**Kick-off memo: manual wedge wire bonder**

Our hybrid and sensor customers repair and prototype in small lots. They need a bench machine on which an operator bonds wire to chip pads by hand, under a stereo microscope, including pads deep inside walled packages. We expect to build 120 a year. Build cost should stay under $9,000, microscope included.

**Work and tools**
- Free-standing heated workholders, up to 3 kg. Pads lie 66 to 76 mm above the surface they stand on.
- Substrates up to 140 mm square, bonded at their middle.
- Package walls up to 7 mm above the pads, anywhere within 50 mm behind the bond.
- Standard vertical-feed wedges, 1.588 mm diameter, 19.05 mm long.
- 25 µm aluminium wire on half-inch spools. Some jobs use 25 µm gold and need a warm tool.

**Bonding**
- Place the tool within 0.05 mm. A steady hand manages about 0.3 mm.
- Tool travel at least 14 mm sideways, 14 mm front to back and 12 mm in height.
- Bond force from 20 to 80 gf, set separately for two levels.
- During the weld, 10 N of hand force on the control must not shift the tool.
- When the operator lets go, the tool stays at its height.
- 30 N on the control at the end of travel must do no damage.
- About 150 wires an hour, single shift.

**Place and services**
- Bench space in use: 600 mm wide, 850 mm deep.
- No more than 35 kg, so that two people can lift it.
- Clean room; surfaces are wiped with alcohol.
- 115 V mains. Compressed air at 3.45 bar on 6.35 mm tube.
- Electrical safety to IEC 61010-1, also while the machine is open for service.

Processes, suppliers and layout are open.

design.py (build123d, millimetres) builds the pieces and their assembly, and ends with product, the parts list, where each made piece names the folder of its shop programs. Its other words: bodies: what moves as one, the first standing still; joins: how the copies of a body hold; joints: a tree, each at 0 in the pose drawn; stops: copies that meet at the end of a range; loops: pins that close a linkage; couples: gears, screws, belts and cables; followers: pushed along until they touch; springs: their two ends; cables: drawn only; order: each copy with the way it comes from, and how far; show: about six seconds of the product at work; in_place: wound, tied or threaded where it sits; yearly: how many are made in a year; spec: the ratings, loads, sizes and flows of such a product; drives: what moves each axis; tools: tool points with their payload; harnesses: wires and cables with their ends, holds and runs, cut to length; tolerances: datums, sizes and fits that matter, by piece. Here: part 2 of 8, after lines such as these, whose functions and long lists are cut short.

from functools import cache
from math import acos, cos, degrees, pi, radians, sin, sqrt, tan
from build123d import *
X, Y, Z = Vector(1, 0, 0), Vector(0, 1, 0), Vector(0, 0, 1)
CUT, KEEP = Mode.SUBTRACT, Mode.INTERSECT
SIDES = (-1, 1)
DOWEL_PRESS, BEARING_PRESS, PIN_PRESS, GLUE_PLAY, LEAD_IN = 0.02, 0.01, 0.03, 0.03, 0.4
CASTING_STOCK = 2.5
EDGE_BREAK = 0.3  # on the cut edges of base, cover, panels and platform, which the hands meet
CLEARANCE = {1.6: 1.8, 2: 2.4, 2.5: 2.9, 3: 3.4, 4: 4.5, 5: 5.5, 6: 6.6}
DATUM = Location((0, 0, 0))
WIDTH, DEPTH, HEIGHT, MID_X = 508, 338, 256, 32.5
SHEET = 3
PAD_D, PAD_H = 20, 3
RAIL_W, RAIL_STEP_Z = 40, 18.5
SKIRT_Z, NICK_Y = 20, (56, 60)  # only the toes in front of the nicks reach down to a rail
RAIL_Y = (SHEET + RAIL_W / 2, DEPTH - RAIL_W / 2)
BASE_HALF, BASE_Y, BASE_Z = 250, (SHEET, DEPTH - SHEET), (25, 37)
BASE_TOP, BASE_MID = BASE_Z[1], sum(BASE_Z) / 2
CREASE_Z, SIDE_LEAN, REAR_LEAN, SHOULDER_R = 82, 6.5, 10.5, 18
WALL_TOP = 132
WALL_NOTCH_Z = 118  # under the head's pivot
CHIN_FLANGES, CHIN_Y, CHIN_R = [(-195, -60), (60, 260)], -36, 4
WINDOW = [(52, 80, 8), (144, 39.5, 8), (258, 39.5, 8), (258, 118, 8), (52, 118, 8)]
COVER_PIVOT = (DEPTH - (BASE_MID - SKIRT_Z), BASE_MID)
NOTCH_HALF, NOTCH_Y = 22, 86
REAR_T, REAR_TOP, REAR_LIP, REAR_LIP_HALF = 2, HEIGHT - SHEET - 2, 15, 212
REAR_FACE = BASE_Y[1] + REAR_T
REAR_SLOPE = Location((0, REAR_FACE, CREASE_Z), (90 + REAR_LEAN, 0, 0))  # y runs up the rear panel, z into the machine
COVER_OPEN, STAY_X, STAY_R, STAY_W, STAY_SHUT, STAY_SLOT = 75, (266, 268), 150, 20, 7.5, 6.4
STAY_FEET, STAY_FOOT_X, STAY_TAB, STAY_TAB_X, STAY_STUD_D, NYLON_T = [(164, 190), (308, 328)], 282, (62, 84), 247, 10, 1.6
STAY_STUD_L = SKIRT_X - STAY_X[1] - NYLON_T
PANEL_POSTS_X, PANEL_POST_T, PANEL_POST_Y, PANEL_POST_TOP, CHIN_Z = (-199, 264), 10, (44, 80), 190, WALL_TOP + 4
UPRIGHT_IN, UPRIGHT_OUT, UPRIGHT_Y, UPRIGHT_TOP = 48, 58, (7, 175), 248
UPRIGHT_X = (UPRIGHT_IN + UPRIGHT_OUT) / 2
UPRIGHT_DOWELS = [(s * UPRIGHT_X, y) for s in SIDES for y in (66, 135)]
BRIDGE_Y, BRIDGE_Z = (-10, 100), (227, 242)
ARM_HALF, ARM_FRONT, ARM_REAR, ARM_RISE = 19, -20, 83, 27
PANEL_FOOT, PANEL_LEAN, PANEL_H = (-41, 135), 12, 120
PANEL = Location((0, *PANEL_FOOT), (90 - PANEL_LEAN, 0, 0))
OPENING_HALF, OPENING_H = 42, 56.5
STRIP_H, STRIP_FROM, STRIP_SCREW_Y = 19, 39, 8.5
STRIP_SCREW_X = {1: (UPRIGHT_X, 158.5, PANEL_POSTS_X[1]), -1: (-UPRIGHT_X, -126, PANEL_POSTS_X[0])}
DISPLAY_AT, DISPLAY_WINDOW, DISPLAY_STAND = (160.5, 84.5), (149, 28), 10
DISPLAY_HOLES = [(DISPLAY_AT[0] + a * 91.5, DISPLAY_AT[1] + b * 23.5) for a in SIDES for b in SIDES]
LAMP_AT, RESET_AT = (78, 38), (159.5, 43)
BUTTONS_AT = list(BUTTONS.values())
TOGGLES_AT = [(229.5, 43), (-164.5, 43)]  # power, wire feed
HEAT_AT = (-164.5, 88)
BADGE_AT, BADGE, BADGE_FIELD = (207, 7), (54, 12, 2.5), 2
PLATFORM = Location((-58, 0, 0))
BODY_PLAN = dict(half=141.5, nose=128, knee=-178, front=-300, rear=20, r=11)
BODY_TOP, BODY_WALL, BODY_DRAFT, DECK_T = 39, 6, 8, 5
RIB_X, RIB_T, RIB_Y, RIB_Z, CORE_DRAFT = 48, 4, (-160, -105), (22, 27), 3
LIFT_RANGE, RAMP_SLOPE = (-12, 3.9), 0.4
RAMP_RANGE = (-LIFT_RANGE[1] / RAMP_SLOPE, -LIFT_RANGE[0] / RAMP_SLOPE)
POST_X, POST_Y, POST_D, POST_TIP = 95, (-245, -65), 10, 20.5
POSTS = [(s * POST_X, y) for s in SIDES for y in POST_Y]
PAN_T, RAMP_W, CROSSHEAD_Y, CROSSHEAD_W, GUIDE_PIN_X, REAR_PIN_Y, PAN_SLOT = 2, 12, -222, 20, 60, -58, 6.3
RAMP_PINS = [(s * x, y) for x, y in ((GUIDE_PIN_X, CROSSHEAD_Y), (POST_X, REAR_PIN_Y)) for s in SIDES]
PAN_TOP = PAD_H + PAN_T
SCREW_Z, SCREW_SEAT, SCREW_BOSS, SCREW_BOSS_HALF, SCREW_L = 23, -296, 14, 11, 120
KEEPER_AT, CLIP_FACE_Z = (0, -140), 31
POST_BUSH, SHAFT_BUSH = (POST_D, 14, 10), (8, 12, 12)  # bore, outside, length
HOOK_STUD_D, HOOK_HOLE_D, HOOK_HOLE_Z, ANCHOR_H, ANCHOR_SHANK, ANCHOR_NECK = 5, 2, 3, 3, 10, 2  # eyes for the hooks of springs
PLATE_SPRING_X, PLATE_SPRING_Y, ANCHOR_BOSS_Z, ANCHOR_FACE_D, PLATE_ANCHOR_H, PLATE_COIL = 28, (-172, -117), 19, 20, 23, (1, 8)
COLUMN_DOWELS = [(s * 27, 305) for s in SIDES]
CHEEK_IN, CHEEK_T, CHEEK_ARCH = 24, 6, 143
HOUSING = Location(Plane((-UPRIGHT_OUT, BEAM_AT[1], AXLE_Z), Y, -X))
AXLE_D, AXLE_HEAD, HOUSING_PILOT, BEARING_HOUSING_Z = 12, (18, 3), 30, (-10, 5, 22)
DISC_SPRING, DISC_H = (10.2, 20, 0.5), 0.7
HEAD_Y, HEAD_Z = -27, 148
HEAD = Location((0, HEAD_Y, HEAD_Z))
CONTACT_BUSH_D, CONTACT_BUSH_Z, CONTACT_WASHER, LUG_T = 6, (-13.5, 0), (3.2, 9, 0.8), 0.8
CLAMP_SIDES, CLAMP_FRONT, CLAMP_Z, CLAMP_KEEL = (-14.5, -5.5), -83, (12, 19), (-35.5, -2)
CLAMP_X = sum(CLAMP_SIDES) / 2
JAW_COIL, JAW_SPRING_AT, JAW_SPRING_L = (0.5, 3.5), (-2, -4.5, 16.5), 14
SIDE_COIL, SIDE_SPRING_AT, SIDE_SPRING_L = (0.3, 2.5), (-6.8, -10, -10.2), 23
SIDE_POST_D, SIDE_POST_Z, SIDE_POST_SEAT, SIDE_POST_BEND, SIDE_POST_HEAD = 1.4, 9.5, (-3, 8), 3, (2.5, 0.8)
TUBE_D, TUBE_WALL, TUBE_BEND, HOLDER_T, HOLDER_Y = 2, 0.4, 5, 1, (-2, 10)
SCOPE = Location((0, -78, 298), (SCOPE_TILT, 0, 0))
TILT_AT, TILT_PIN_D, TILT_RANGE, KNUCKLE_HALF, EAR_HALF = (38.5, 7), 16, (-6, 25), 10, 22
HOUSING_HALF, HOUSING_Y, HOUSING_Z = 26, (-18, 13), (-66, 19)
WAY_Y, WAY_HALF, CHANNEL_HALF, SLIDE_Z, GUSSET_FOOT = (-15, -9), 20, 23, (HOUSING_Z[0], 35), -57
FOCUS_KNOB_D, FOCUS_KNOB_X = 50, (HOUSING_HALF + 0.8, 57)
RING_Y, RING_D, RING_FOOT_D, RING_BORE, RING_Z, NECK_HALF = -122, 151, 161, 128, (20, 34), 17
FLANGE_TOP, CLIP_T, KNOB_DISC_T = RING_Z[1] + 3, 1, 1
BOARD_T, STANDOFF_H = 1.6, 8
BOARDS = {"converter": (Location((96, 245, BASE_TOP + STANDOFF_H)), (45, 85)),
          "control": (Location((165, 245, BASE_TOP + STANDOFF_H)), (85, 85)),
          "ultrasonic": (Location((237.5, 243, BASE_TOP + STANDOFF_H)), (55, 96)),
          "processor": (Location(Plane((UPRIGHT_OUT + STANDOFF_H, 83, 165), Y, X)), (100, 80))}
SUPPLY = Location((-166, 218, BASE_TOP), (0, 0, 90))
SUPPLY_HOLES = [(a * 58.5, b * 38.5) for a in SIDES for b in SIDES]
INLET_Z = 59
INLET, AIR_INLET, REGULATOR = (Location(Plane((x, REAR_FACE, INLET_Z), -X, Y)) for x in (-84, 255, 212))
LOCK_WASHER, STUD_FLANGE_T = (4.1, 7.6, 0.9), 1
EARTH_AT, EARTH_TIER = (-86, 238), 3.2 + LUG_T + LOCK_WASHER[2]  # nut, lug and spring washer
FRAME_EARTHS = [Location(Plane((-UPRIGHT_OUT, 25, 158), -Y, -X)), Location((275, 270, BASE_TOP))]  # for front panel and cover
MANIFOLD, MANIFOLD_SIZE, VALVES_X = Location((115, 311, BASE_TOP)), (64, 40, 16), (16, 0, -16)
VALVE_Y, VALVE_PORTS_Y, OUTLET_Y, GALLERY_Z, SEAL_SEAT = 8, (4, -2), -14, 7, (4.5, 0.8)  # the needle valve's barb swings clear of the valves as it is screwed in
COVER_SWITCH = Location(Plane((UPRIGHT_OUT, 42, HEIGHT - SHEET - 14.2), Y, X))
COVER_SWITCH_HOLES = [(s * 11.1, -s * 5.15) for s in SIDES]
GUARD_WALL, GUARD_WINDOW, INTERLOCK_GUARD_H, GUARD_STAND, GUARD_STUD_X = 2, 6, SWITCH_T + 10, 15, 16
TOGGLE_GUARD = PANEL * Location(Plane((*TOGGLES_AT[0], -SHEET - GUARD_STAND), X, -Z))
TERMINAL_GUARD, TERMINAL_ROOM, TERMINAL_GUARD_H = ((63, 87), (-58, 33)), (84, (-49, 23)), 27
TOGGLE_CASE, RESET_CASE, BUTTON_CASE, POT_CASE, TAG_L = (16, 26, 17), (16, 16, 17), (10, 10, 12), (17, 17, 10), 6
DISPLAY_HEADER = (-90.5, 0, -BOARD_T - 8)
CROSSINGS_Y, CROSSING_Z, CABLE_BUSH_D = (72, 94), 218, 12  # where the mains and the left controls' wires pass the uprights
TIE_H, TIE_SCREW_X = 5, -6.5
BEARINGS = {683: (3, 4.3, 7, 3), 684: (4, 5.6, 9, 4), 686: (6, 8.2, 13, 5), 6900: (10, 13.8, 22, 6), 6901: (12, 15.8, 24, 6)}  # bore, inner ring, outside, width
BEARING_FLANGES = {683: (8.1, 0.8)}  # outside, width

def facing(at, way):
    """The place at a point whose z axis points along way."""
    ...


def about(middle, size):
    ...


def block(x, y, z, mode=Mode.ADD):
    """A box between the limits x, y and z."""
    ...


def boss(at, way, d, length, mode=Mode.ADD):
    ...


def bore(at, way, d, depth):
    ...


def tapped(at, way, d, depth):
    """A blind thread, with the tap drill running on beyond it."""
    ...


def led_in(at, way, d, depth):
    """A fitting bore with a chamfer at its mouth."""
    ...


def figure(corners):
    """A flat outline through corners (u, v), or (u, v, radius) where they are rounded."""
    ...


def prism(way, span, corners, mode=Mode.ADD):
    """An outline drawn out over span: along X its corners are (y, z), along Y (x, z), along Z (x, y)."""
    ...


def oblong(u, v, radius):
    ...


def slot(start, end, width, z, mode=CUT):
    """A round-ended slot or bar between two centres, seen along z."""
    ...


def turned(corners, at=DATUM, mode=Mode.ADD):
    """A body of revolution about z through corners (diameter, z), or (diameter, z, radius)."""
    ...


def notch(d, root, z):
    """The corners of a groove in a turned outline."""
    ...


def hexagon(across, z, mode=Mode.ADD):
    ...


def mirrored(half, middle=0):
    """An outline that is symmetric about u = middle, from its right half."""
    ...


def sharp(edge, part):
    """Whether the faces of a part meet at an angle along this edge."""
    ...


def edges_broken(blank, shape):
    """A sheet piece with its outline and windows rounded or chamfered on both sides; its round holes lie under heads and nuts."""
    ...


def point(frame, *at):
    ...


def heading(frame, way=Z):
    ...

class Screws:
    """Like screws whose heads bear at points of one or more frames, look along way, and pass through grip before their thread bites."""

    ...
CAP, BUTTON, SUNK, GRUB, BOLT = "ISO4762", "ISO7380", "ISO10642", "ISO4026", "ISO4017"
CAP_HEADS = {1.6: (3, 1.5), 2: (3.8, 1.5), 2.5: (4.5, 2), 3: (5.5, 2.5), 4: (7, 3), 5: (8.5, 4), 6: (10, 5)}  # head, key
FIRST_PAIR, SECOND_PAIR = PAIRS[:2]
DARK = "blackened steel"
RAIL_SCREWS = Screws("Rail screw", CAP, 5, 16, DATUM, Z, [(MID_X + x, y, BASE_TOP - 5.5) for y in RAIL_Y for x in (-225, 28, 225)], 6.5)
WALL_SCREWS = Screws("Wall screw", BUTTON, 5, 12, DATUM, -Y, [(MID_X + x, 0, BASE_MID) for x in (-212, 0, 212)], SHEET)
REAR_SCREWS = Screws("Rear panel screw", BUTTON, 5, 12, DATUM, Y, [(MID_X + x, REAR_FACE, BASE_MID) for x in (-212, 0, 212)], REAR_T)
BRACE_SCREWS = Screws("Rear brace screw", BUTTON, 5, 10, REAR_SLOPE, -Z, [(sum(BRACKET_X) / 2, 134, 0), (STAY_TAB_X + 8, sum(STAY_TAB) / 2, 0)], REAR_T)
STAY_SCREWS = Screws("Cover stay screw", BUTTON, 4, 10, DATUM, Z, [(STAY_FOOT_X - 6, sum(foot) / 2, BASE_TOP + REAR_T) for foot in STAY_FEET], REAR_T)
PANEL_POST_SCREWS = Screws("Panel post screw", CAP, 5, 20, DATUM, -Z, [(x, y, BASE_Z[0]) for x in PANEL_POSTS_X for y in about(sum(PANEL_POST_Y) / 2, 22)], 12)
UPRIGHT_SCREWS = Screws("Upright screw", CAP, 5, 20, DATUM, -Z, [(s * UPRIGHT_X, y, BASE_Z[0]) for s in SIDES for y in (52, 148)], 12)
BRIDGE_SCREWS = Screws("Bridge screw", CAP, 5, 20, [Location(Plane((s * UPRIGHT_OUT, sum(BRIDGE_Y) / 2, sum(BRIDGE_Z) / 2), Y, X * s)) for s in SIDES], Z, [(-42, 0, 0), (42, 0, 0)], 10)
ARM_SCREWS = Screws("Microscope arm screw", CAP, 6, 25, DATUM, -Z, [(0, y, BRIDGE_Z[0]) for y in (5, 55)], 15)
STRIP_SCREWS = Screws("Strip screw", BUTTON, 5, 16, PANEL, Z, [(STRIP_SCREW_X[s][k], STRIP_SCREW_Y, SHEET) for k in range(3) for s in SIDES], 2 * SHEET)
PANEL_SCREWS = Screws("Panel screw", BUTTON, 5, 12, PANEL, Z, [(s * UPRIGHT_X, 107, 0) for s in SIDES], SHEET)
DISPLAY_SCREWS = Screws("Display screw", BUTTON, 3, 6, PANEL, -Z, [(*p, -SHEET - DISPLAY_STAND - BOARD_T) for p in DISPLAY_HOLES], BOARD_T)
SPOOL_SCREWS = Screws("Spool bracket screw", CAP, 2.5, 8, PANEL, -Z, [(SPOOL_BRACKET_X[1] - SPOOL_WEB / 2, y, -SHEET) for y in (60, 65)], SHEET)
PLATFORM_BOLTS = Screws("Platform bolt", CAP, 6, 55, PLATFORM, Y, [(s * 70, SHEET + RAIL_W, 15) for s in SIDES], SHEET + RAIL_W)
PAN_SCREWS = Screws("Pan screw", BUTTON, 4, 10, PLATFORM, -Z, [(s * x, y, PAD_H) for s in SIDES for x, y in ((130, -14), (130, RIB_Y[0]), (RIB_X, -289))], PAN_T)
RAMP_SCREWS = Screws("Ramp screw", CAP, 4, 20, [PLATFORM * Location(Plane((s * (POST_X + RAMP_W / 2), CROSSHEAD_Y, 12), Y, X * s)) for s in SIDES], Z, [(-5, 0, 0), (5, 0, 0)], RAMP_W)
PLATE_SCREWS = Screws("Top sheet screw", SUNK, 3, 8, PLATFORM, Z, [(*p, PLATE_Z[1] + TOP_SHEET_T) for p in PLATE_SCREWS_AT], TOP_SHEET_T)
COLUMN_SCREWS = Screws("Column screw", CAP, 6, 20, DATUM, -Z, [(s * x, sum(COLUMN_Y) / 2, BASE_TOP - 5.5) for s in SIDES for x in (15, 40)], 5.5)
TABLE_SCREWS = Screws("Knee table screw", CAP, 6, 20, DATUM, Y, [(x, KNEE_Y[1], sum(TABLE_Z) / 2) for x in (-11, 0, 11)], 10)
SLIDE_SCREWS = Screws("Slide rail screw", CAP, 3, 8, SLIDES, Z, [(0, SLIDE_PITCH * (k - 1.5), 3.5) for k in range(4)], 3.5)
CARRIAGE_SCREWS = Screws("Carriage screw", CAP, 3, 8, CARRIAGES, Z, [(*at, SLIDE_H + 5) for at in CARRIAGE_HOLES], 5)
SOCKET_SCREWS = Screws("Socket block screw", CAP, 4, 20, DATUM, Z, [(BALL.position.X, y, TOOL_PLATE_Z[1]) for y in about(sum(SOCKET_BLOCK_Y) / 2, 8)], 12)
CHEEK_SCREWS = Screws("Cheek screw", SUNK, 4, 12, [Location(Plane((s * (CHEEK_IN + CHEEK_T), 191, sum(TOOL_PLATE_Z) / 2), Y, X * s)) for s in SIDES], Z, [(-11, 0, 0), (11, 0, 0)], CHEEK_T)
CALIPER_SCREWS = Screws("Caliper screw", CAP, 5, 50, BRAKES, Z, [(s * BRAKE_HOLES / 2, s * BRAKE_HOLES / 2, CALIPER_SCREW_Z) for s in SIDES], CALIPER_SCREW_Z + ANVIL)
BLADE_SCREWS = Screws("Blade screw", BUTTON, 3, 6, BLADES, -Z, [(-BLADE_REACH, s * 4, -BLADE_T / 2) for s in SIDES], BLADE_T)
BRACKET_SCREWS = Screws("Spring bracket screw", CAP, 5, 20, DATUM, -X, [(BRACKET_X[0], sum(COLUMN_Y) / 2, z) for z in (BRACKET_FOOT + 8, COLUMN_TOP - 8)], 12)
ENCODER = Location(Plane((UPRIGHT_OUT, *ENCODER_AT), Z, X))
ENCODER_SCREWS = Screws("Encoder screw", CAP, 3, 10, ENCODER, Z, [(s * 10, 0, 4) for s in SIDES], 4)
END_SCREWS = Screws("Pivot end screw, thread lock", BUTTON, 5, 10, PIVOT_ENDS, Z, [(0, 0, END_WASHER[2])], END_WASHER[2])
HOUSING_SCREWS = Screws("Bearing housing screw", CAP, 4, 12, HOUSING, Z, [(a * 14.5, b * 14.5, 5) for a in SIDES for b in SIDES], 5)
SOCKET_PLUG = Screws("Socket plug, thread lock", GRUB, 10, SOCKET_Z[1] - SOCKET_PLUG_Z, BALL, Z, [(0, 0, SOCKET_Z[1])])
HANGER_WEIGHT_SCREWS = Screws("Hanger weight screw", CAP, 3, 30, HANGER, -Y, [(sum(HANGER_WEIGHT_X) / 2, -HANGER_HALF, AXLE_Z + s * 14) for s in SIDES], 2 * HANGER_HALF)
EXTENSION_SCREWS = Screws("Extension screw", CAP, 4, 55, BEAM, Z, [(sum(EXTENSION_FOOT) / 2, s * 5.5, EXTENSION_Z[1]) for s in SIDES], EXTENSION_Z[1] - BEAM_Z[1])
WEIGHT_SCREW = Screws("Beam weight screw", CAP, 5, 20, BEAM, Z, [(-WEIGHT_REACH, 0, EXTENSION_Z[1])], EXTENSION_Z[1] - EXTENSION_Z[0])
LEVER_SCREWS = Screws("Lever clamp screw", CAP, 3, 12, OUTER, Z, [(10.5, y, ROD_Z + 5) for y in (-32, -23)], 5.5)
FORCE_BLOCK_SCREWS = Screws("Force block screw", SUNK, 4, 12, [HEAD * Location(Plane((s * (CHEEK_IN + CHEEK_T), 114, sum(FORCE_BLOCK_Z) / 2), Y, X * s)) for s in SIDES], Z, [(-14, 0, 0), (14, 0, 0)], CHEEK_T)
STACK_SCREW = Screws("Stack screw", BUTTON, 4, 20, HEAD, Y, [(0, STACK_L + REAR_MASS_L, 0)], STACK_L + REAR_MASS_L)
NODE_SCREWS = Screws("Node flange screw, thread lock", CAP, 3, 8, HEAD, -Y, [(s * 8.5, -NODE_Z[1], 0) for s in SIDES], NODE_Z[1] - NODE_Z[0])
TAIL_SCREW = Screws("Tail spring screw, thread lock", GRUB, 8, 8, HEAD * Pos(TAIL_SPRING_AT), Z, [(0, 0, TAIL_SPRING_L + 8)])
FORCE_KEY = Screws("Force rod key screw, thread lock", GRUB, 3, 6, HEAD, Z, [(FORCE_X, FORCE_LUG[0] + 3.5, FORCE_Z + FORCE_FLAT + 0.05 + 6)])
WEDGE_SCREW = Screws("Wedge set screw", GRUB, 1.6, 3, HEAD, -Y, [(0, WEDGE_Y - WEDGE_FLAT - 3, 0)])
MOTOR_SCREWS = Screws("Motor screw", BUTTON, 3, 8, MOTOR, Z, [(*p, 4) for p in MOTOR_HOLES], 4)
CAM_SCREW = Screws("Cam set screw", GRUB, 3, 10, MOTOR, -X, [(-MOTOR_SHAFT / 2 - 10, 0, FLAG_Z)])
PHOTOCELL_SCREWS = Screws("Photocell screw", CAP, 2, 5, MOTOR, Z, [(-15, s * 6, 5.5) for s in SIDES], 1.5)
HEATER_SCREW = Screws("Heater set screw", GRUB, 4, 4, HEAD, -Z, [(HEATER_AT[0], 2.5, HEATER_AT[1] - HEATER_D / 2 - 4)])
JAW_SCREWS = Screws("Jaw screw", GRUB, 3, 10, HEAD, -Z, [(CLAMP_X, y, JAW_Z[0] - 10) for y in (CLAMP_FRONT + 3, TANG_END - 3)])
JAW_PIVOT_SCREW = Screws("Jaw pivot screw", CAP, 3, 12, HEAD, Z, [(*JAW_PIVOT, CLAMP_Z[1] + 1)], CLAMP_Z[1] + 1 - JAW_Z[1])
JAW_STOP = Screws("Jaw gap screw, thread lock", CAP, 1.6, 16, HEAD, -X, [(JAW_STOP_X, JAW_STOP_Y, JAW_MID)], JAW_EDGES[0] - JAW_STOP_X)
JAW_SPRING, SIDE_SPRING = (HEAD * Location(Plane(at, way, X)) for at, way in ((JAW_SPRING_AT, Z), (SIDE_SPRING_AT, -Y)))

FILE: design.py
SPRING_POSTS = Screws("Spring post, thread lock", CAP, 1.6, 8, [JAW_SPRING * Pos(2.5, 0, JAW_SPRING_L), SIDE_SPRING * Pos(1.5, 0, SIDE_SPRING_L)], X, [(0, 0, 0.8)], 4.5)
SIDE_POST_SCREW = Screws("Side post set screw", GRUB, 2, 6, HEAD, -X, [(SIDE_SPRING_AT[0] - SIDE_POST_D - 6, sum(SIDE_POST_SEAT) / 2, SIDE_POST_Z)])
HOLDER_SCREWS = Screws("Tube holder screw", CAP, 2, 5, HEAD, Z, [(CLAMP_X, y, CLAMP_Z[1] + HOLDER_T) for y in about(sum(HOLDER_Y) / 2, 6)], HOLDER_T)

# ---- Screws of the microscope
KNUCKLE_SCREWS = Screws("Knuckle screw", CAP, 6, 20, DATUM, -Y, [(0, ARM_FRONT - 8, z) for z in (281, 294)], 8, DARK)
TILT_PIN = SCOPE * Pos(0, *TILT_AT)
TILT_LOCK = Screws("Tilt lock screw", GRUB, 10, 8, TILT_PIN * Rot(37, 0, 0), Z, [(0, 0, TILT_PIN_D / 2 + 8)])
EAR_SCREWS = Screws("Tilt pin set screw", GRUB, 5, 6, TILT_PIN, Z, [(s * (KNUCKLE_HALF + EAR_HALF) / 2, 0, TILT_PIN_D / 2 + 6) for s in SIDES], finish=DARK)
GIB_SCREWS = Screws("Gib screw", CAP, 2.5, 6, [SCOPE * Location(Plane((s * (HOUSING_HALF - 1), -12.5, sum(HOUSING_Z) / 2), Z, X * s)) for s in SIDES], Z, [(-29, 0, 0), (29, 0, 0)], 2)
BUSH_SCREWS = Screws("Focus bush set screw", GRUB, 4, 12, SCOPE, Z, [(s * 17, 0, SHAFT_BUSH[1] / 2 + 12) for s in SIDES], finish=DARK)
RING_SCREWS = Screws("Ring screw", SUNK, 4, 12, SCOPE, Y, [(s * 11, WAY_Y[1], z) for s in SIDES for z in (-50, 26)], 6)
FOCUS_KNOBS = [SCOPE * Location(Plane((s * FOCUS_KNOB_X[0], 0, 0), (0, -0.6, 0.8), X * s)) for s in SIDES]
FOCUS_KNOB_SCREWS = Screws("Focus knob set screw", GRUB, 4, 20, FOCUS_KNOBS, X, [(24, 0, 12)], finish=DARK)
CLIPS = [SCOPE * Pos(0, RING_Y, RING_Z[0]) * Rot(0, 0, turn) * Pos(RING_BORE / 2 + 5.5, 0, 0) for turn in (-12, 192)]
CLIP_SCREWS = Screws("Pod clip screw", BUTTON, 3, 6, CLIPS, -Z, [(0, 0, -CLIP_T)], CLIP_T)


# ---- Screws of the electrics and air
def board_holes(size):
    return [(a * (size[0] / 2 - 4), b * (size[1] / 2 - 4)) for a in SIDES for b in SIDES]


BOARD_POSTS = [place * Pos(*p) for place, size in BOARDS.values() for p in board_holes(size)]
BOARD_SCREWS = Screws("Board screw", BUTTON, 3, 6, BOARD_POSTS, Z, [(0, 0, BOARD_T)], BOARD_T)
SUPPLY_SCREWS = Screws("Supply screw", CAP, 3, 10, SUPPLY, -Z, [(*p, -7) for p in SUPPLY_HOLES], 7)
INLET_SCREWS = Screws("Inlet screw", BUTTON, 3, 8, INLET, Z, [(s * 20, 0, 3) for s in SIDES], 3 + REAR_T)
EARTH_STUD = Screws("Earth stud", BOLT, 4, 35, DATUM, -Z, [(*EARTH_AT, BASE_Z[0])], 12)
MANIFOLD_SCREWS = Screws("Manifold screw", CAP, 4, 25, MANIFOLD, Z, [(s * 27, -7, MANIFOLD_SIZE[2]) for s in SIDES], MANIFOLD_SIZE[2])
VALVES = [MANIFOLD * Pos(x, VALVE_Y, MANIFOLD_SIZE[2]) for x in VALVES_X]
OUTLETS = [MANIFOLD * Pos(x, OUTLET_Y, MANIFOLD_SIZE[2]) for x in VALVES_X]  # brakes, force, clamp
VALVE_SCREWS = Screws("Valve screw", CAP, 2.5, 16, VALVES, Z, [(s * 5, -6, 12) for s in SIDES], 12)
COVER_SWITCH_SCREWS = Screws("Cover switch screw", CAP, 3, 30, COVER_SWITCH, Z, [(*p, INTERLOCK_GUARD_H) for p in COVER_SWITCH_HOLES], INTERLOCK_GUARD_H)
GUARD_SCREWS = Screws("Guard screw", BUTTON, 3, 8, TOGGLE_GUARD, Z, [(s * GUARD_STUD_X, 0, 3) for s in SIDES], 3)
TERMINAL_SCREWS = Screws("Terminal guard screw", CAP, 4, 35, SUPPLY, Z, [(75, -53.5, TERMINAL_GUARD_H), (83, 28, TERMINAL_GUARD_H)], TERMINAL_GUARD_H)
EARTH_SCREWS = Screws("Earth screw", CAP, 4, 12, FRAME_EARTHS, Z, [(0, 0, LUG_T + LOCK_WASHER[2])], LUG_T + LOCK_WASHER[2])

# ---- Mounts for cable ties: the piece, the point on it, the way the face looks and the way the bundle runs
CHEEK_TOP, CHEEK_X = HEAD_Z + 30, CHEEK_IN + CHEEK_T / 2
HEAD_PLUGS = {"stack": (CHEEK_X + 3, 45, CHEEK_TOP + 5), "heater": (CHEEK_X - 4, 45, CHEEK_TOP + 5)}
TIE_MOUNTS = {name: (piece, Location(Plane(at, run, up))) for name, (piece, at, up, run) in {
    "mains rear": ("Base plate", (-108, 235, BASE_TOP), Z, -Y),
    "mains low": ("Left upright", (-UPRIGHT_OUT, 162, 145), -X, 2 * Z - Y),
    "mains high": ("Left upright", (-UPRIGHT_OUT, 115, 195), -X, Z - 3 * Y),
    "controls left": ("Left upright", (-UPRIGHT_OUT, 35, 230), -X, -Y),
    "bus": ("Right upright", (UPRIGHT_OUT, 168, 130), X, Y - Z),
    "mains top": ("Bridge", (0, CROSSINGS_Y[0], BRIDGE_Z[0]), -Z, X),
    "controls top": ("Bridge", (0, CROSSINGS_Y[1], BRIDGE_Z[0]), -Z, X),
    **{f"supply {k + 1}": ("Base plate", (x, 328, BASE_TOP), Z, X) for k, x in enumerate((-130, -40, 45))},
    "encoder": ("Right upright", (UPRIGHT_OUT, 156, 116), X, Z),
    "head front": ("Right cheek", (CHEEK_X, 75, CHEEK_TOP), Z, Y),
    "head rear": ("Right cheek", (CHEEK_X, 128, CHEEK_TOP), Z, Y),
    "head fixed": ("Right upright", (UPRIGHT_X, UPRIGHT_Y[1], 125), Y, -Z),
    **{f"head {k + 1}": ("Base plate", (x, 188, BASE_TOP), Z, X) for k, x in enumerate((120, 205))},
    "hose front": ("Left cheek", (-CHEEK_X, 75, CHEEK_TOP), Z, Y),
    "hose rear": ("Left cheek", (-CHEEK_X, 128, CHEEK_TOP), Z, Y)}.items()}
PANEL_MOUNTS = {name: PANEL * Location(Plane((*at, -SHEET), run, -Z)) for name, (at, run) in {"mains panel": ((180, 22), X), "controls panel": ((-100, 75), -X)}.items()}
TIE_SCREWS = Screws("Tie mount screw", BUTTON, 3, 8, [place for _, place in TIE_MOUNTS.values()], Z, [(TIE_SCREW_X, 0, 2.5)], 2.5)


def tie_holes(piece, frame=DATUM):
    for k, (host, _) in enumerate(TIE_MOUNTS.values()):
        if host == piece:
            TIE_SCREWS.tap(frame, which=slice(k, k + 1))


# ==== Standard parts

@cache
def make_screw(standard, d, length):
    tip = [(d, 0.12 * d - length), (0.76 * d, -length), (0, -length)]
    with BuildPart() as screw:
        if standard == CAP:
            head, key = CAP_HEADS[d]
            turned([(0, d), (head - 0.2 * d, d), (head, 0.9 * d), (head, 0), (d, 0), *tip])
            hexagon(key, (0.45 * d, d), CUT)
        elif standard == BUTTON:
            turned([(0, 0.55 * d), (0.76 * d, 0.55 * d), (1.72 * d, 0.22 * d), (1.9 * d, 0.08 * d), (1.9 * d, 0), (d, 0), *tip])
            hexagon(0.5 * d + 0.5, (0.15 * d, d), CUT)
        elif standard == SUNK:
            turned([(0, 0), (2.24 * d, 0), (d, -0.62 * d), *tip])
            hexagon(0.5 * d + 0.5, (-0.45 * d, 0), CUT)
        elif standard == BOLT:
            turned([(0, 0), (d, 0), *tip])
            hexagon(CAP_HEADS[d][0], (0, 0.7 * d))
        else:
            turned([(0, 0), (d, 0), *tip])
            hexagon(0.5 * d, (-0.45 * d, 0), CUT)
    return screw.part


@cache
def make_shoulder_screw(d, length):
    thread_d, thread_l, head, head_h = 5, 9.5, 10, 4.5
    top = length + head_h
    with BuildPart() as screw:
        turned([(0, -thread_l), (thread_d, -thread_l), (thread_d, 0), (d, 0), (d, length), (head, length), (head, top - 0.4), (head - 0.8, top), (0, top)])
        hexagon(d / 2, (top - head_h / 2, top), CUT)
    return screw.part


@cache
def make_nut(d, across, height):
    with BuildPart() as nut:
        hexagon(across, (0, height))
        bore((0, 0, 0), Z, d, height)
    return nut.part


@cache
def make_knurled_nut(d, hub_h, height):
    with BuildPart() as nut:
        turned([(d, 0), (2 * d, 0), (2 * d, hub_h), (4 * d, hub_h), (4 * d, height), (d, height)])
    return nut.part


@cache
def make_ring(inside, outside, height):
    with BuildPart() as ring:
        turned([(inside, 0), (outside, 0), (outside, height), (inside, height)])
    return ring.part


@cache
def make_disc_spring():
    """As fitted; its inner edge bears at z = 0."""
    inside, outside, thick = DISC_SPRING
    with BuildPart() as disc:
        turned([(inside, 0), (outside, DISC_H - thick), (outside, DISC_H), (inside, thick)])
    return disc.part


@cache
def make_o_ring(inside, cord):
    with BuildPart() as ring:
        Torus((inside + cord) / 2, cord / 2)
    return ring.part


def race(size, gap=0):
    _, land, _, width = BEARINGS[size]
    return notch(land + gap, land - 0.6 + gap, about(width / 2, width / 3 - gap / 10))


@cache
def make_inner_ring(size):
    inside, land, _, width = BEARINGS[size]
    with BuildPart() as ring:
        turned([(inside, 0), (land, 0), *race(size), (land, width), (inside, width)])
    return ring.part


@cache
def make_outer_ring(size):
    _, land, outside, width = BEARINGS[size]
    with BuildPart() as ring:
        turned([(outside, 0), (land + 0.2, 0), *race(size, 0.2), (land + 0.2, width), (outside, width)])
        if size in BEARING_FLANGES:
            flange, flange_w = BEARING_FLANGES[size]
            turned([(outside, 0), (flange, 0), (flange, flange_w), (outside, flange_w)])
    return ring.part


@cache
def make_dowel(d, length):
    with BuildPart() as dowel:
        turned([(0, 0), (0.8 * d, 0), (d, 0.1 * d), (d, length - 0.1 * d), (0.8 * d, length), (0, length)])
    return dowel.part


@cache
def make_rubber_pad():
    with BuildPart() as pad:
        turned([(0, 0), (PAD_D, 0), (PAD_D, -PAD_H, 1), (0, -PAD_H)])
    return pad.part


# ==== Base, frame and cover

def cover_half(z, inset=0):
    """Half the cover's width at height z, inset from its outside."""
    return WIDTH / 2 - inset - max(z - CREASE_Z, 0) * tan(radians(SIDE_LEAN))


def panel_y(z, proud=0):
    """Where a plane that stands proud of the panel's face lies at height z."""
    return PANEL_FOOT[0] + (z - PANEL_FOOT[1]) * tan(radians(PANEL_LEAN)) - proud / cos(radians(PANEL_LEAN))


def rear_y(z, foot=DEPTH):
    return foot - (z - CREASE_Z) * tan(radians(REAR_LEAN))


def cover_section(inset, bottom):
    top = HEIGHT - inset
    return mirrored([(cover_half(0, inset), bottom), (cover_half(0, inset), CREASE_Z, SHOULDER_R - inset), (cover_half(top, inset), top, SHOULDER_R - inset)], MID_X)


def standoff_holes(which, wall):
    for post in BOARD_POSTS[which]:
        bore(point(post, 0, 0, -STANDOFF_H), -heading(post), 3, wall)


def make_base_plate():
    thick = BASE_Z[1] - BASE_Z[0]
    with BuildPart() as base:
        block(about(MID_X, 2 * BASE_HALF), BASE_Y, BASE_Z)
        chamfer(base.edges().filter_by(Plane.XY), EDGE_BREAK)
        RAIL_SCREWS.clear(sunk=6)
        SUPPLY_SCREWS.clear(sunk=6)
        COLUMN_SCREWS.clear(sunk=7)
        for screws in (UPRIGHT_SCREWS, PANEL_POST_SCREWS, EARTH_STUD):
            screws.clear()
        for screws in (MANIFOLD_SCREWS, STAY_SCREWS, TERMINAL_SCREWS):
            screws.tap(through=thick)
        EARTH_SCREWS.tap(through=thick, which=slice(1, 2))
        for screws in (WALL_SCREWS, REAR_SCREWS):
            screws.tap()
        standoff_holes(slice(0, 12), thick)
        tie_holes("Base plate")
        for at in UPRIGHT_DOWELS + COLUMN_DOWELS:
            bore((*at, BASE_Z[0]), Z, 4 - DOWEL_PRESS, thick)
        bore((190, 102, BASE_TOP), -Z, 60, 8)  # the beam's end dips into it
        for s in SIDES:
            tapped((MID_X + s * BASE_HALF, *COVER_PIVOT), -s * X, 5, 11)
        chamfer(base.edges().filter_by(GeomType.CIRCLE).group_by(Axis.Z)[0], EDGE_BREAK)
    return base.part


@cache
def make_foot_rail():
    """The stepped ends of the front one carry the shut cover; those of the rear one clear its hinge corners."""
    place = Pos(MID_X, RAIL_Y[0])
    with BuildPart() as rail:
        prism(Y, about(0, RAIL_W), mirrored([(WIDTH / 2 - 1, PAD_H), (WIDTH / 2 - 1, RAIL_STEP_Z), (BASE_HALF, RAIL_STEP_Z), (BASE_HALF, BASE_Z[0])]))
        RAIL_SCREWS.tap(place, which=slice(0, 3))
        PLATFORM_BOLTS.clear(place)
    return rail.part


def front_wall_blank():
    inset, relief = 2 * SHEET, WALL_TOP - 3 * SHEET
    with BuildPart() as wall:
        prism(Y, (0, SHEET), mirrored([(WIDTH / 2 - 1, PAD_H), (WIDTH / 2 - 1, RAIL_STEP_Z - 1), (cover_half(0, inset), RAIL_STEP_Z - 1),
                                       (cover_half(0, inset), CREASE_Z), (cover_half(WALL_TOP, inset), WALL_TOP, 3)], MID_X))
        prism(Y, (0, SHEET), WINDOW, CUT)
        prism(Y, (0, SHEET), oblong(about(0, 2 * OPENING_HALF), (WALL_NOTCH_Z, HEIGHT), 3), CUT)
        for left, right in CHIN_FLANGES:  # they close the gap under the panel
            block((left - SHEET, right + SHEET), (0, SHEET), (relief, WALL_TOP), CUT)
            prism(X, (left, right), [(0, relief), (SHEET, relief), (SHEET, WALL_TOP, CHIN_R + SHEET), (CHIN_Y, WALL_TOP), (CHIN_Y, WALL_TOP - SHEET), (0, WALL_TOP - SHEET, CHIN_R)])
        WALL_SCREWS.clear()
        PLATFORM_BOLTS.clear()
    return wall.part


def make_front_wall():
    return edges_broken(front_wall_blank(), fillet)


def cover_blank():
    proud, brow, chin = 2.5, HEIGHT - 4 * SHEET, PANEL_FOOT[1] + 3
    with BuildPart() as cover:
        prism(Y, (-60, DEPTH), cover_section(0, RAIL_STEP_Z))
        prism(Y, (-60, DEPTH), cover_section(SHEET, 0), CUT)
        prism(X, about(MID_X, WIDTH + 2), [(DEPTH, SKIRT_Z, COVER_PIVOT[1] - SKIRT_Z), (DEPTH, CREASE_Z, SHOULDER_R), (rear_y(brow), brow), (rear_y(brow), HEIGHT + 1),
                                           (panel_y(brow, proud), HEIGHT + 1), (panel_y(brow, proud), brow), (panel_y(CREASE_Z, proud), CREASE_Z), (-10, RAIL_STEP_Z),
                                           (sum(NICK_Y) / 2, RAIL_STEP_Z), (sum(NICK_Y) / 2, SKIRT_Z)], KEEP)
        under_chin = Plane.YZ * figure([(0, 0), (0, WALL_TOP + 1, 3), (panel_y(chin, proud) + 1.5, chin, 4), (-60, chin + 25), (-60, 0)])
        for s in SIDES:
            extrude(Pos(MID_X + s * cover_half(WALL_TOP), 0) * under_chin, 25, dir=(s * X).rotate(Axis.Y, -s * SIDE_LEAN), both=True, mode=CUT)
        prism(Z, (brow, HEIGHT), oblong(about(0, 2 * NOTCH_HALF), (-60, NOTCH_Y), 2), CUT)  # round the microscope arm
        prism(X, about(MID_X, WIDTH + 2), oblong(NICK_Y, (SKIRT_Z - 5, SKIRT_Z + 9), 1.5), CUT)  # nicks in the skirts
        bore((MID_X - WIDTH / 2, *COVER_PIVOT), X, 6.2, WIDTH)
    return cover.part


def make_cover():
    return edges_broken(cover_blank(), fillet)


def rear_inside(z):
    return rear_y(z, REAR_FACE - REAR_T / cos(radians(REAR_LEAN)))


def rear_panel_blank():
    inner, top, under = BASE_Y[1], REAR_TOP, REAR_TOP - REAR_T
    brow = rear_y(top, REAR_FACE)
    with BuildPart() as panel:
        prism(X, about(MID_X, WIDTH), [(inner, BASE_Z[0]), (REAR_FACE, BASE_Z[0]), (REAR_FACE, CREASE_Z, 2 * REAR_T), (brow, top, 2 * REAR_T), (brow - REAR_LIP, top), (brow - REAR_LIP, under),
                                       (rear_inside(under), under, REAR_T), (inner, CREASE_Z - REAR_T * tan(radians(REAR_LEAN / 2)), REAR_T)])
        prism(Y, (280, DEPTH), cover_section(SHEET + 1.5, 0), KEEP)
        with Locations(REAR_SLOPE):
            for s in SIDES:  # the lip ends short of the cover's shoulders
                block((MID_X + s * REAR_LIP_HALF, MID_X + s * WIDTH / 2), (top - CREASE_Z - REAR_T, HEIGHT), (-1, 2 * REAR_LIP), CUT)
        with BuildSketch(Plane(REAR_SLOPE)):  # vents
            with Locations((MID_X - 150, 80), (MID_X + 150, 80)):
                with GridLocations(10, 0, 12, 1):
                    SlotOverall(70, 4, rotation=90)
        extrude(amount=2 * REAR_T, both=True, mode=CUT)
        prism(Y, (inner, REAR_FACE), oblong(about(INLET.position.X, 27.5), about(INLET_Z, 32), 1), CUT)  # C14 inlet with fuse
        for place, d in ((AIR_INLET, 14.3), (REGULATOR, 12.3)):
            bore(place.position, -Y, d, REAR_T)
        for screws in (REAR_SCREWS, BRACE_SCREWS, INLET_SCREWS):
            screws.clear()
    return panel.part


def make_rear_panel():
    return edges_broken(rear_panel_blank(), fillet)


STAY_NUT = BRACE_SCREWS.places[1] * facing((0, 0, -2 * REAR_T), -Z)

def make_cover_stay():
    """A slotted quadrant. Washers rub on it and hold the cover at any angle, the slot's end stops it, and a tab braces the rear panel."""
    (left, right), t, (low, high), (front, rear), pivot = STAY_X, REAR_T, STAY_TAB, STAY_FEET, Vector(COVER_PIVOT)
    root, stop_at = BASE_TOP + 2 * t, STAY_SHUT + COVER_OPEN - degrees((STAY_SLOT - 6) / 2 / STAY_R)

    def on_arc(angle):
        return tuple(pivot + Vector(-STAY_R, 0).rotate(Axis.Z, -angle))[:2]

    def on_slope(up, inward):
        return tuple(point(REAR_SLOPE, 0, up, inward))[1:]

    with BuildPart() as stay:
        with BuildSketch(Plane.YZ.offset(left)) as web:
            with Locations(pivot):
                Circle(STAY_R + STAY_W / 2)
                Circle(STAY_R - STAY_W / 2, mode=CUT)
            add(figure([(front[0], root), (front[1], root), on_arc(35)]))
            add(figure([(rear[0], root), (rear[1], root), on_slope(low - t, 3 * t), on_slope(high + STAY_W / 2, 3 * t), on_arc(72)]))
            add(figure([(0, root), (DEPTH, root), on_slope(0, 3 * t), on_slope(high + 3, 3 * t), on_slope(high + 3, t + 1.5), on_slope(HEIGHT, t + 1.5), (0, HEIGHT)]), mode=KEEP)
            SlotArc(Edge.make_three_point_arc(on_arc(STAY_SHUT - 0.5), on_arc(45), on_arc(stop_at)), STAY_SLOT, mode=CUT)
        extrude(web.sketch, t, dir=X)
        for foot in STAY_FEET:
            prism(Y, foot, [(left, root + 1), (left, BASE_TOP, 2 * t), (STAY_FOOT_X, BASE_TOP), (STAY_FOOT_X, BASE_TOP + t), (right, BASE_TOP + t, t), (right, root + 1)])
        tab = figure([(right, 4 * t), (right, t, 2 * t), (STAY_TAB_X, t), (STAY_TAB_X, 2 * t), (left, 2 * t, t), (left, 4 * t)])
        extrude(REAR_SLOPE * Pos(0, low) * (Plane.XZ * tab), high - low, dir=heading(REAR_SLOPE, Y))
        bore(STAY_NUT.position, -heading(STAY_NUT), CLINCH_SHANK, t)
        STAY_SCREWS.clear()
    return stay.part


def make_stay_stud():
    with BuildPart() as stud:
        turned([(0, 0), (STAY_STUD_D, 0), (STAY_STUD_D, -STAY_STUD_L), (5, -STAY_STUD_L), (5, 11 - STAY_STUD_L), (0, 11 - STAY_STUD_L)])
    return stud.part


@cache
def make_panel_post():
    """Stands behind an end of the front panel, and takes the outer screw of its strip."""
    (front, rear), top, place = PANEL_POST_Y, PANEL_POST_TOP, Pos(PANEL_POSTS_X[0], 0)
    brow = panel_y(top, -SHEET)
    with BuildPart() as post:
        prism(X, about(0, PANEL_POST_T), [(front, BASE_TOP), (rear, BASE_TOP), (rear, 60, 10), (brow + 20, top, 10), (brow, top), (panel_y(CHIN_Z, -SHEET), CHIN_Z), (12, CHIN_Z, 8), (front, 55, 8)])
        PANEL_POST_SCREWS.tap(place, which=FIRST_PAIR)
        STRIP_SCREWS.tap(place, which=slice(4, 5))
    return post.part


def upright(side):
    """What both uprights share: their sloping front edges carry the panel."""
    pair = FIRST_PAIR if side < 0 else SECOND_PAIR
    one = slice(0, 1) if side < 0 else slice(1, 2)
    prism(X, (side * UPRIGHT_IN, side * UPRIGHT_OUT), [(UPRIGHT_Y[0], BASE_TOP), (UPRIGHT_Y[1], BASE_TOP), (UPRIGHT_Y[1], 165, 10), (110, UPRIGHT_TOP, 10),
                                                       (panel_y(UPRIGHT_TOP, -SHEET), UPRIGHT_TOP), (panel_y(CHIN_Z, -SHEET), CHIN_Z), (UPRIGHT_Y[0], CHIN_Z, 8)])
    UPRIGHT_SCREWS.tap(which=pair)
    for at in UPRIGHT_DOWELS[pair]:
        bore((*at, BASE_TOP), Z, 4 - DOWEL_PRESS, 9)
    for y in CROSSINGS_Y:
        bore((side * UPRIGHT_IN, y, CROSSING_Z), side * X, CABLE_BUSH_D + 0.1, UPRIGHT_OUT - UPRIGHT_IN)
    tie_holes("Left upright" if side < 0 else "Right upright")
    BRIDGE_SCREWS.clear(which=pair)
    STRIP_SCREWS.tap(which=one)
    PANEL_SCREWS.tap(which=one)


def make_left_upright():
    wall = UPRIGHT_OUT - UPRIGHT_IN
    with BuildPart() as plate:
        upright(-1)
        prism(X, (-UPRIGHT_OUT, -UPRIGHT_IN), [(22, 106, 6), (50, 118, 6), (73, 118, 6), (115, 98, 6), (115, 144, 6), (22, 144, 6)], CUT)  # for the beam's extension
        prism(X, (-UPRIGHT_OUT, -UPRIGHT_IN), oblong((40, 102), (160, 204), 10), CUT)  # for the fingers, to the force adjusters
        led_in(HOUSING.position, X, HOUSING_PILOT, wall)
        HOUSING_SCREWS.tap(through=wall)
        EARTH_SCREWS.tap(through=wall, which=slice(0, 1))
    return plate.part


def make_right_upright():
    wall = UPRIGHT_OUT - UPRIGHT_IN
    with BuildPart() as plate:
        upright(1)
        prism(X, (UPRIGHT_IN, UPRIGHT_OUT), oblong((18, 140), (48, 119), 6), CUT)  # for beam and tie bar
        bore(ENCODER.position, -X, 10.5, wall)
        for screws in (ENCODER_SCREWS, COVER_SWITCH_SCREWS):
            screws.tap(through=wall)
        standoff_holes(slice(12, 16), wall)
    return plate.part


def make_bridge():
    with BuildPart() as bridge:
        block(about(0, 2 * UPRIGHT_IN), BRIDGE_Y, BRIDGE_Z)
        BRIDGE_SCREWS.tap()
        ARM_SCREWS.clear()
        tie_holes("Bridge")
    return bridge.part


def make_microscope_arm():
    heel = HEIGHT - 1.5
    with BuildPart() as arm:
        prism(X, about(0, 2 * ARM_HALF), [(BRIDGE_Y[0], BRIDGE_Z[1]), (ARM_REAR, BRIDGE_Z[1]), (ARM_REAR, heel), (ARM_FRONT, heel + (ARM_REAR - ARM_FRONT) * tan(radians(ARM_RISE))),
                                          (ARM_FRONT, heel), (BRIDGE_Y[0], heel, 7.5)])
        ARM_SCREWS.tap()
        KNUCKLE_SCREWS.tap()
    return arm.part


# ==== Front panel

def panel_half(y):
    return cover_half(point(PANEL, 0, y, 0).Z, SHEET + 0.6)


STRIP_NUTS = [facing((STRIP_SCREW_X[s][1], STRIP_SCREW_Y, -SHEET), -Z) for s in SIDES]
CLINCH_SHANK = 6.4


@cache
def make_clinch_nut():
    with BuildPart() as nut:
        turned([(5, -0.9), (CLINCH_SHANK, -0.9), (CLINCH_SHANK, 0), (8.7, 0), (8.7, 2), (5, 2)])
    return nut.part


def front_panel_blank():
    through = (-SHEET, 0)
    with BuildPart() as panel:
        prism(Z, through, mirrored([(panel_half(0), 0), (panel_half(PANEL_H), PANEL_H, SHOULDER_R - SHEET)], MID_X))
        prism(Z, through, oblong(about(0, 2 * OPENING_HALF), (-20, OPENING_H), 12), CUT)
        prism(Z, through, oblong((-15, 15), (74, 96), 1.5), CUT)  # room for the focus slide
        prism(Z, through, oblong(about(DISPLAY_AT[0], DISPLAY_WINDOW[0]), about(DISPLAY_AT[1], DISPLAY_WINDOW[1]), 1.5), CUT)
        for d, places in ((12.2, [RESET_AT, *TOGGLES_AT]), (7.2, [HEAT_AT, *BUTTONS_AT]), (8.2, [LAMP_AT])):
            for at in places:
                bore((*at, 0), -Z, d, SHEET)
        for nut in STRIP_NUTS:
            bore(nut.position, Z, CLINCH_SHANK, SHEET)
        for screws in (STRIP_SCREWS, PANEL_SCREWS, SPOOL_SCREWS):
            screws.clear(PANEL)
    return panel.part


def make_front_panel():
    return edges_broken(front_panel_blank(), chamfer)


def strip(side):
    with BuildPart() as bar:
        prism(Z, (0, SHEET), [(side * STRIP_FROM, 0, 1), (MID_X + side * panel_half(0), 0, 1), (MID_X + side * panel_half(STRIP_H), STRIP_H, 1), (side * STRIP_FROM, STRIP_H, 1)])
        for x in STRIP_SCREW_X[side]:
            bore((x, STRIP_SCREW_Y, 0), Z, CLEARANCE[5], SHEET)
    return bar.part


def make_left_strip():
    return strip(-1)


def make_right_strip():
    return strip(1)


def make_badge():
    length, height, thick = BADGE
    with BuildPart() as badge:
        prism(Z, (0, thick), oblong(about(0, length), about(0, height), 0.8))
        prism(Z, (BADGE_FIELD, thick), oblong(about(0, length - 2), about(0, height - 2), 0.9), CUT)
    return badge.part


def make_display():
    with BuildPart() as display:
        block(about(0, 190), about(0, 54), (-BOARD_T, 0))
        block(about(0, 166), about(0, 41), (0, DISPLAY_STAND - 0.3))
        block(about(DISPLAY_HEADER[0], 5), about(0, 23), (DISPLAY_HEADER[2], -BOARD_T))  # 2 x 9 header
        for x, y in DISPLAY_HOLES:
            bore((x - DISPLAY_AT[0], y - DISPLAY_AT[1], 0), -Z, 3.5, BOARD_T)
    return display.part


@cache
def make_tapped_stud(length):
    with BuildPart() as stud:
        turned([(0, 0), (6, 0), (6, -length), (3, -length), (3, 7 - length), (0, 7 - length)])
    return stud.part


@cache
def make_switch_case(bush_d, bush_h, hollow, size, tags=SIDES):
    """A switch that seats on the back of the panel, with its threaded bush through it."""
    with BuildPart() as case:
        block(about(0, size[0]), about(0, size[1]), (-SHEET - size[2], -SHEET))
        boss((0, 0, -SHEET), Z, bush_d, SHEET + bush_h)
        bore((0, 0, -SHEET), Z, hollow, SHEET + bush_h)
        for k in tags:
            block(about(0, 0.8), about(k * size[1] / 3, 2.8), (-SHEET - size[2] - TAG_L, -SHEET - size[2]))
    return case.part


@cache
def make_toggle_lever():
    with BuildPart() as lever:
        Sphere(3.95)
        boss((0, 0, 0), Z, 4, 12)
        prism(Y, (-2.2, 2.2), mirrored([(2.5, 11), (3.6, 26, 1.5)]))
    return lever.part


def make_reset_plunger():
    with BuildPart() as plunger:
        turned([(0, 1.5 - SHEET), (10.1, 1.5 - SHEET), (10.1, 4), (9, 4), (9, 8.5, 0.8), (0, 8.5)])
    return plunger.part


@cache
def make_dress_nut():
    with BuildPart() as nut:
        turned([(12, 0), (20, 0), (20, 0.8), (14, 3.5), (12, 3.5)])
    return nut.part


def make_lamp():
    with BuildPart() as lamp:
        turned([(0, -18), (8, -18), (8, 0), (10.5, 0), (10.5, 1.5), (9, 1.5), (9, 6.5, 2.5), (0, 6.5)])
    return lamp.part


STEM_D, STEM_TOP = 3.9, 10


@cache
def make_stem(foot):
    with BuildPart() as stem:
        boss((0, 0, foot), Z, STEM_D, STEM_TOP - foot)
    return stem.part


@cache
def make_push_on_cap(foot_d, top_d, top):
    with BuildPart() as cap:
        turned([(0, STEM_TOP), (STEM_D, STEM_TOP), (STEM_D, 5.5), (foot_d, 5.5), (top_d, top, 0.8), (0, top)])
    return cap.part


# ==== Platform

def plan(half, nose, knee, front, rear, r, inset=0):
    """The platform's outline: parallel sides that close in toward the front."""
    return mirrored([(nose - inset, front + inset, r - inset), (half - inset, knee, 200 - inset), (half - inset, rear - inset, r - inset)])


def cored(corners, z):
    """A boss or rib that hangs from the deck down to z, drafted for the sand."""
    extrude(Pos(0, 0, z) * figure(corners), BODY_TOP - DECK_T - z, dir=Z, taper=-CORE_DRAFT, mode=CUT)


CAST_RIM, CAST_FLARE = PAD_H - CASTING_STOCK, CASTING_STOCK * tan(radians(BODY_DRAFT))


@cache
def platform_core():
    """The hollow under the deck, between its ribs and bosses."""
    rim, deck, rear_wall, reach = CAST_RIM, BODY_TOP - DECK_T, -7, BODY_PLAN["half"] + 10
    with BuildPart() as room:
        extrude(Pos(0, 0, rim) * figure(plan(**{**BODY_PLAN, "r": 14}, inset=BODY_WALL - CAST_FLARE)), deck - rim, dir=Z, taper=BODY_DRAFT)
        prism(X, (-reach, reach), [(rear_wall, rim), (30, rim), (30, deck), (rear_wall - 1, deck)], CUT)
        for at in POSTS:
            turned([(0, 28), (22, 28), (24, deck), (0, deck)], Pos(*at), CUT)
        for s in SIDES:
            cored(oblong(about(s * RIB_X, RIB_T), (BODY_PLAN["front"], 0), 1), RIB_Z[0])
            cored(oblong(sorted((s * RIB_X, s * reach)), about(RIB_Y[0], RIB_T), 1), RIB_Z[1])
        cored(oblong((-RIB_X, RIB_X), about(RIB_Y[1], RIB_T), 1), RIB_Z[0])
        for at, _ in PAN_SCREWS.seats(PLATFORM, slice(None)):
            outward = Vector(0, -20) if abs(at.X) < POST_X else Vector(at.X / 6, 20 if at.Y > POST_Y[1] else 0)
            cored(oblong(*[(min(a, b) - 5, max(a, b) + 5) for a, b in zip(at, at + outward)][:2], 4.5), rim)
        for at, _ in PLATFORM_BOLTS.seats(PLATFORM, slice(None)):
            cored(oblong(about(at.X, 14), (-20, 5), 4), at.Z - 7)
        turned([(0, ANCHOR_BOSS_Z - 1.5), (15, ANCHOR_BOSS_Z - 1.5), (17, deck), (0, deck)], Pos(PLATE_SPRING_X, PLATE_SPRING_Y[0]), CUT)
        cored(oblong(about(0, 2 * SCREW_BOSS_HALF), (SCREW_SEAT - 8, SCREW_SEAT + SCREW_BOSS + 1.5), 4), SCREW_Z - SCREW_BOSS_HALF)
        corners = room.edges().filter_by(lambda edge: abs(edge.tangent_at(0.5).Z) > 0.9 and sharp(edge, room.part))
        fillet(corners + room.edges().group_by(Axis.Z)[-1], 2)
    return room.part


def platform_casting():
    """The body as it leaves the sand, with stock on its rim and rear face."""
    rim, reach, core = CAST_RIM, BODY_PLAN["half"] + 10, platform_core()
    with BuildPart() as casting:
        extrude(Pos(0, 0, rim) * figure(plan(**BODY_PLAN, inset=-CAST_FLARE)), BODY_TOP - rim, dir=Z, taper=BODY_DRAFT)
        fillet(casting.edges().group_by(Axis.Z)[-1], 2)
        prism(X, (-reach, reach), [(CASTING_STOCK + 1, rim), (30, rim), (30, BODY_TOP), (CASTING_STOCK, BODY_TOP)], CUT)
        add(core, mode=CUT)
    return casting.part


def make_platform_body():
    deck, boss_end = BODY_TOP - DECK_T, SCREW_SEAT + SCREW_BOSS
    with BuildPart() as body:
        add(platform_casting())
        block((-150, 150), (BODY_PLAN["front"] - 1, 0), (PAD_H, BODY_TOP), KEEP)  # milled rim, and face against the front wall
        prism(Z, (PAD_H, PAN_TOP), plan(**{**BODY_PLAN, "rear": 0}, inset=3.5), CUT)  # rebate for the pan
        block((-20, 20), (boss_end, boss_end + 6), (PAN_TOP, CLIP_FACE_Z), CUT)  # face for the clip
        bore((0, SCREW_SEAT, SCREW_Z), Y, *SHAFT_BUSH[1:])
        bore((0, SCREW_SEAT, SCREW_Z), Y, SHAFT_BUSH[0] + 0.5, SCREW_BOSS)
        bore((0, SCREW_SEAT, SCREW_Z), -Y, 16, 3)
        for at in POSTS:
            bore((*at, BODY_TOP), -Z, POST_BUSH[1], 12)
        bore((*KEEPER_AT, BODY_TOP), -Z, 7, DECK_T)
        bore((*KEEPER_AT, deck), Z, 11, 1.6)
        bore((PLATE_SPRING_X, PLATE_SPRING_Y[1], BODY_TOP), -Z, 11, DECK_T)
        bore((PLATE_SPRING_X, PLATE_SPRING_Y[0], ANCHOR_BOSS_Z), -Z, ANCHOR_FACE_D, 2)
        tapped((PLATE_SPRING_X, PLATE_SPRING_Y[0], ANCHOR_BOSS_Z), Z, 4, ANCHOR_SHANK + 1.5)
        for at, way in WALL_SCREWS.seats(PLATFORM, FIRST_PAIR):
            bore(at, way, 10.5, 3.5)
        PLATFORM_BOLTS.tap(PLATFORM)
        PAN_SCREWS.tap(PLATFORM)
    return body.part


def make_platform_pan():
    with BuildPart() as pan:
        prism(Z, (PAD_H, PAN_TOP), plan(**{**BODY_PLAN, "rear": 0}, inset=4))
        for x, y in RAMP_PINS:  # slots that guide the ramps; the front ones stop them
            spare = (6 - PAN_SLOT) / 2 if y == CROSSHEAD_Y else 1
            slot((x, y + RAMP_RANGE[0] - spare), (x, y + RAMP_RANGE[1] + spare), PAN_SLOT, (PAD_H, PAN_TOP))
        PAN_SCREWS.clear(PLATFORM)
    return pan.part


@cache
def make_ramp_bar():
    under_post = POST_TIP + POST_D / 2 * (1 - sqrt(1 + RAMP_SLOPE ** 2))
    toe, crest = -RAMP_RANGE[1] - 1, -RAMP_RANGE[0] + 3
    low, high = under_post + toe * RAMP_SLOPE, under_post + crest * RAMP_SLOPE
    front, rear = POST_Y
    with BuildPart() as bar:
        prism(X, about(0, RAMP_W), [(front + toe, PAN_TOP), (rear + crest + 2, PAN_TOP), (rear + crest + 2, high), (rear + crest, high), (rear + toe, low, 8), (rear + toe - 6, low, 8),
                                    (rear + toe - 16, 14), (CROSSHEAD_Y + 24, 14, 8), (CROSSHEAD_Y + 12, high), (front + crest, high), (front + toe, low)])
        RAMP_SCREWS.clear(PLATFORM * Pos(POST_X, 0), which=SECOND_PAIR)
        bore((0, REAR_PIN_Y, PAN_TOP), Z, 6 - DOWEL_PRESS, 12.5)
    return bar.part
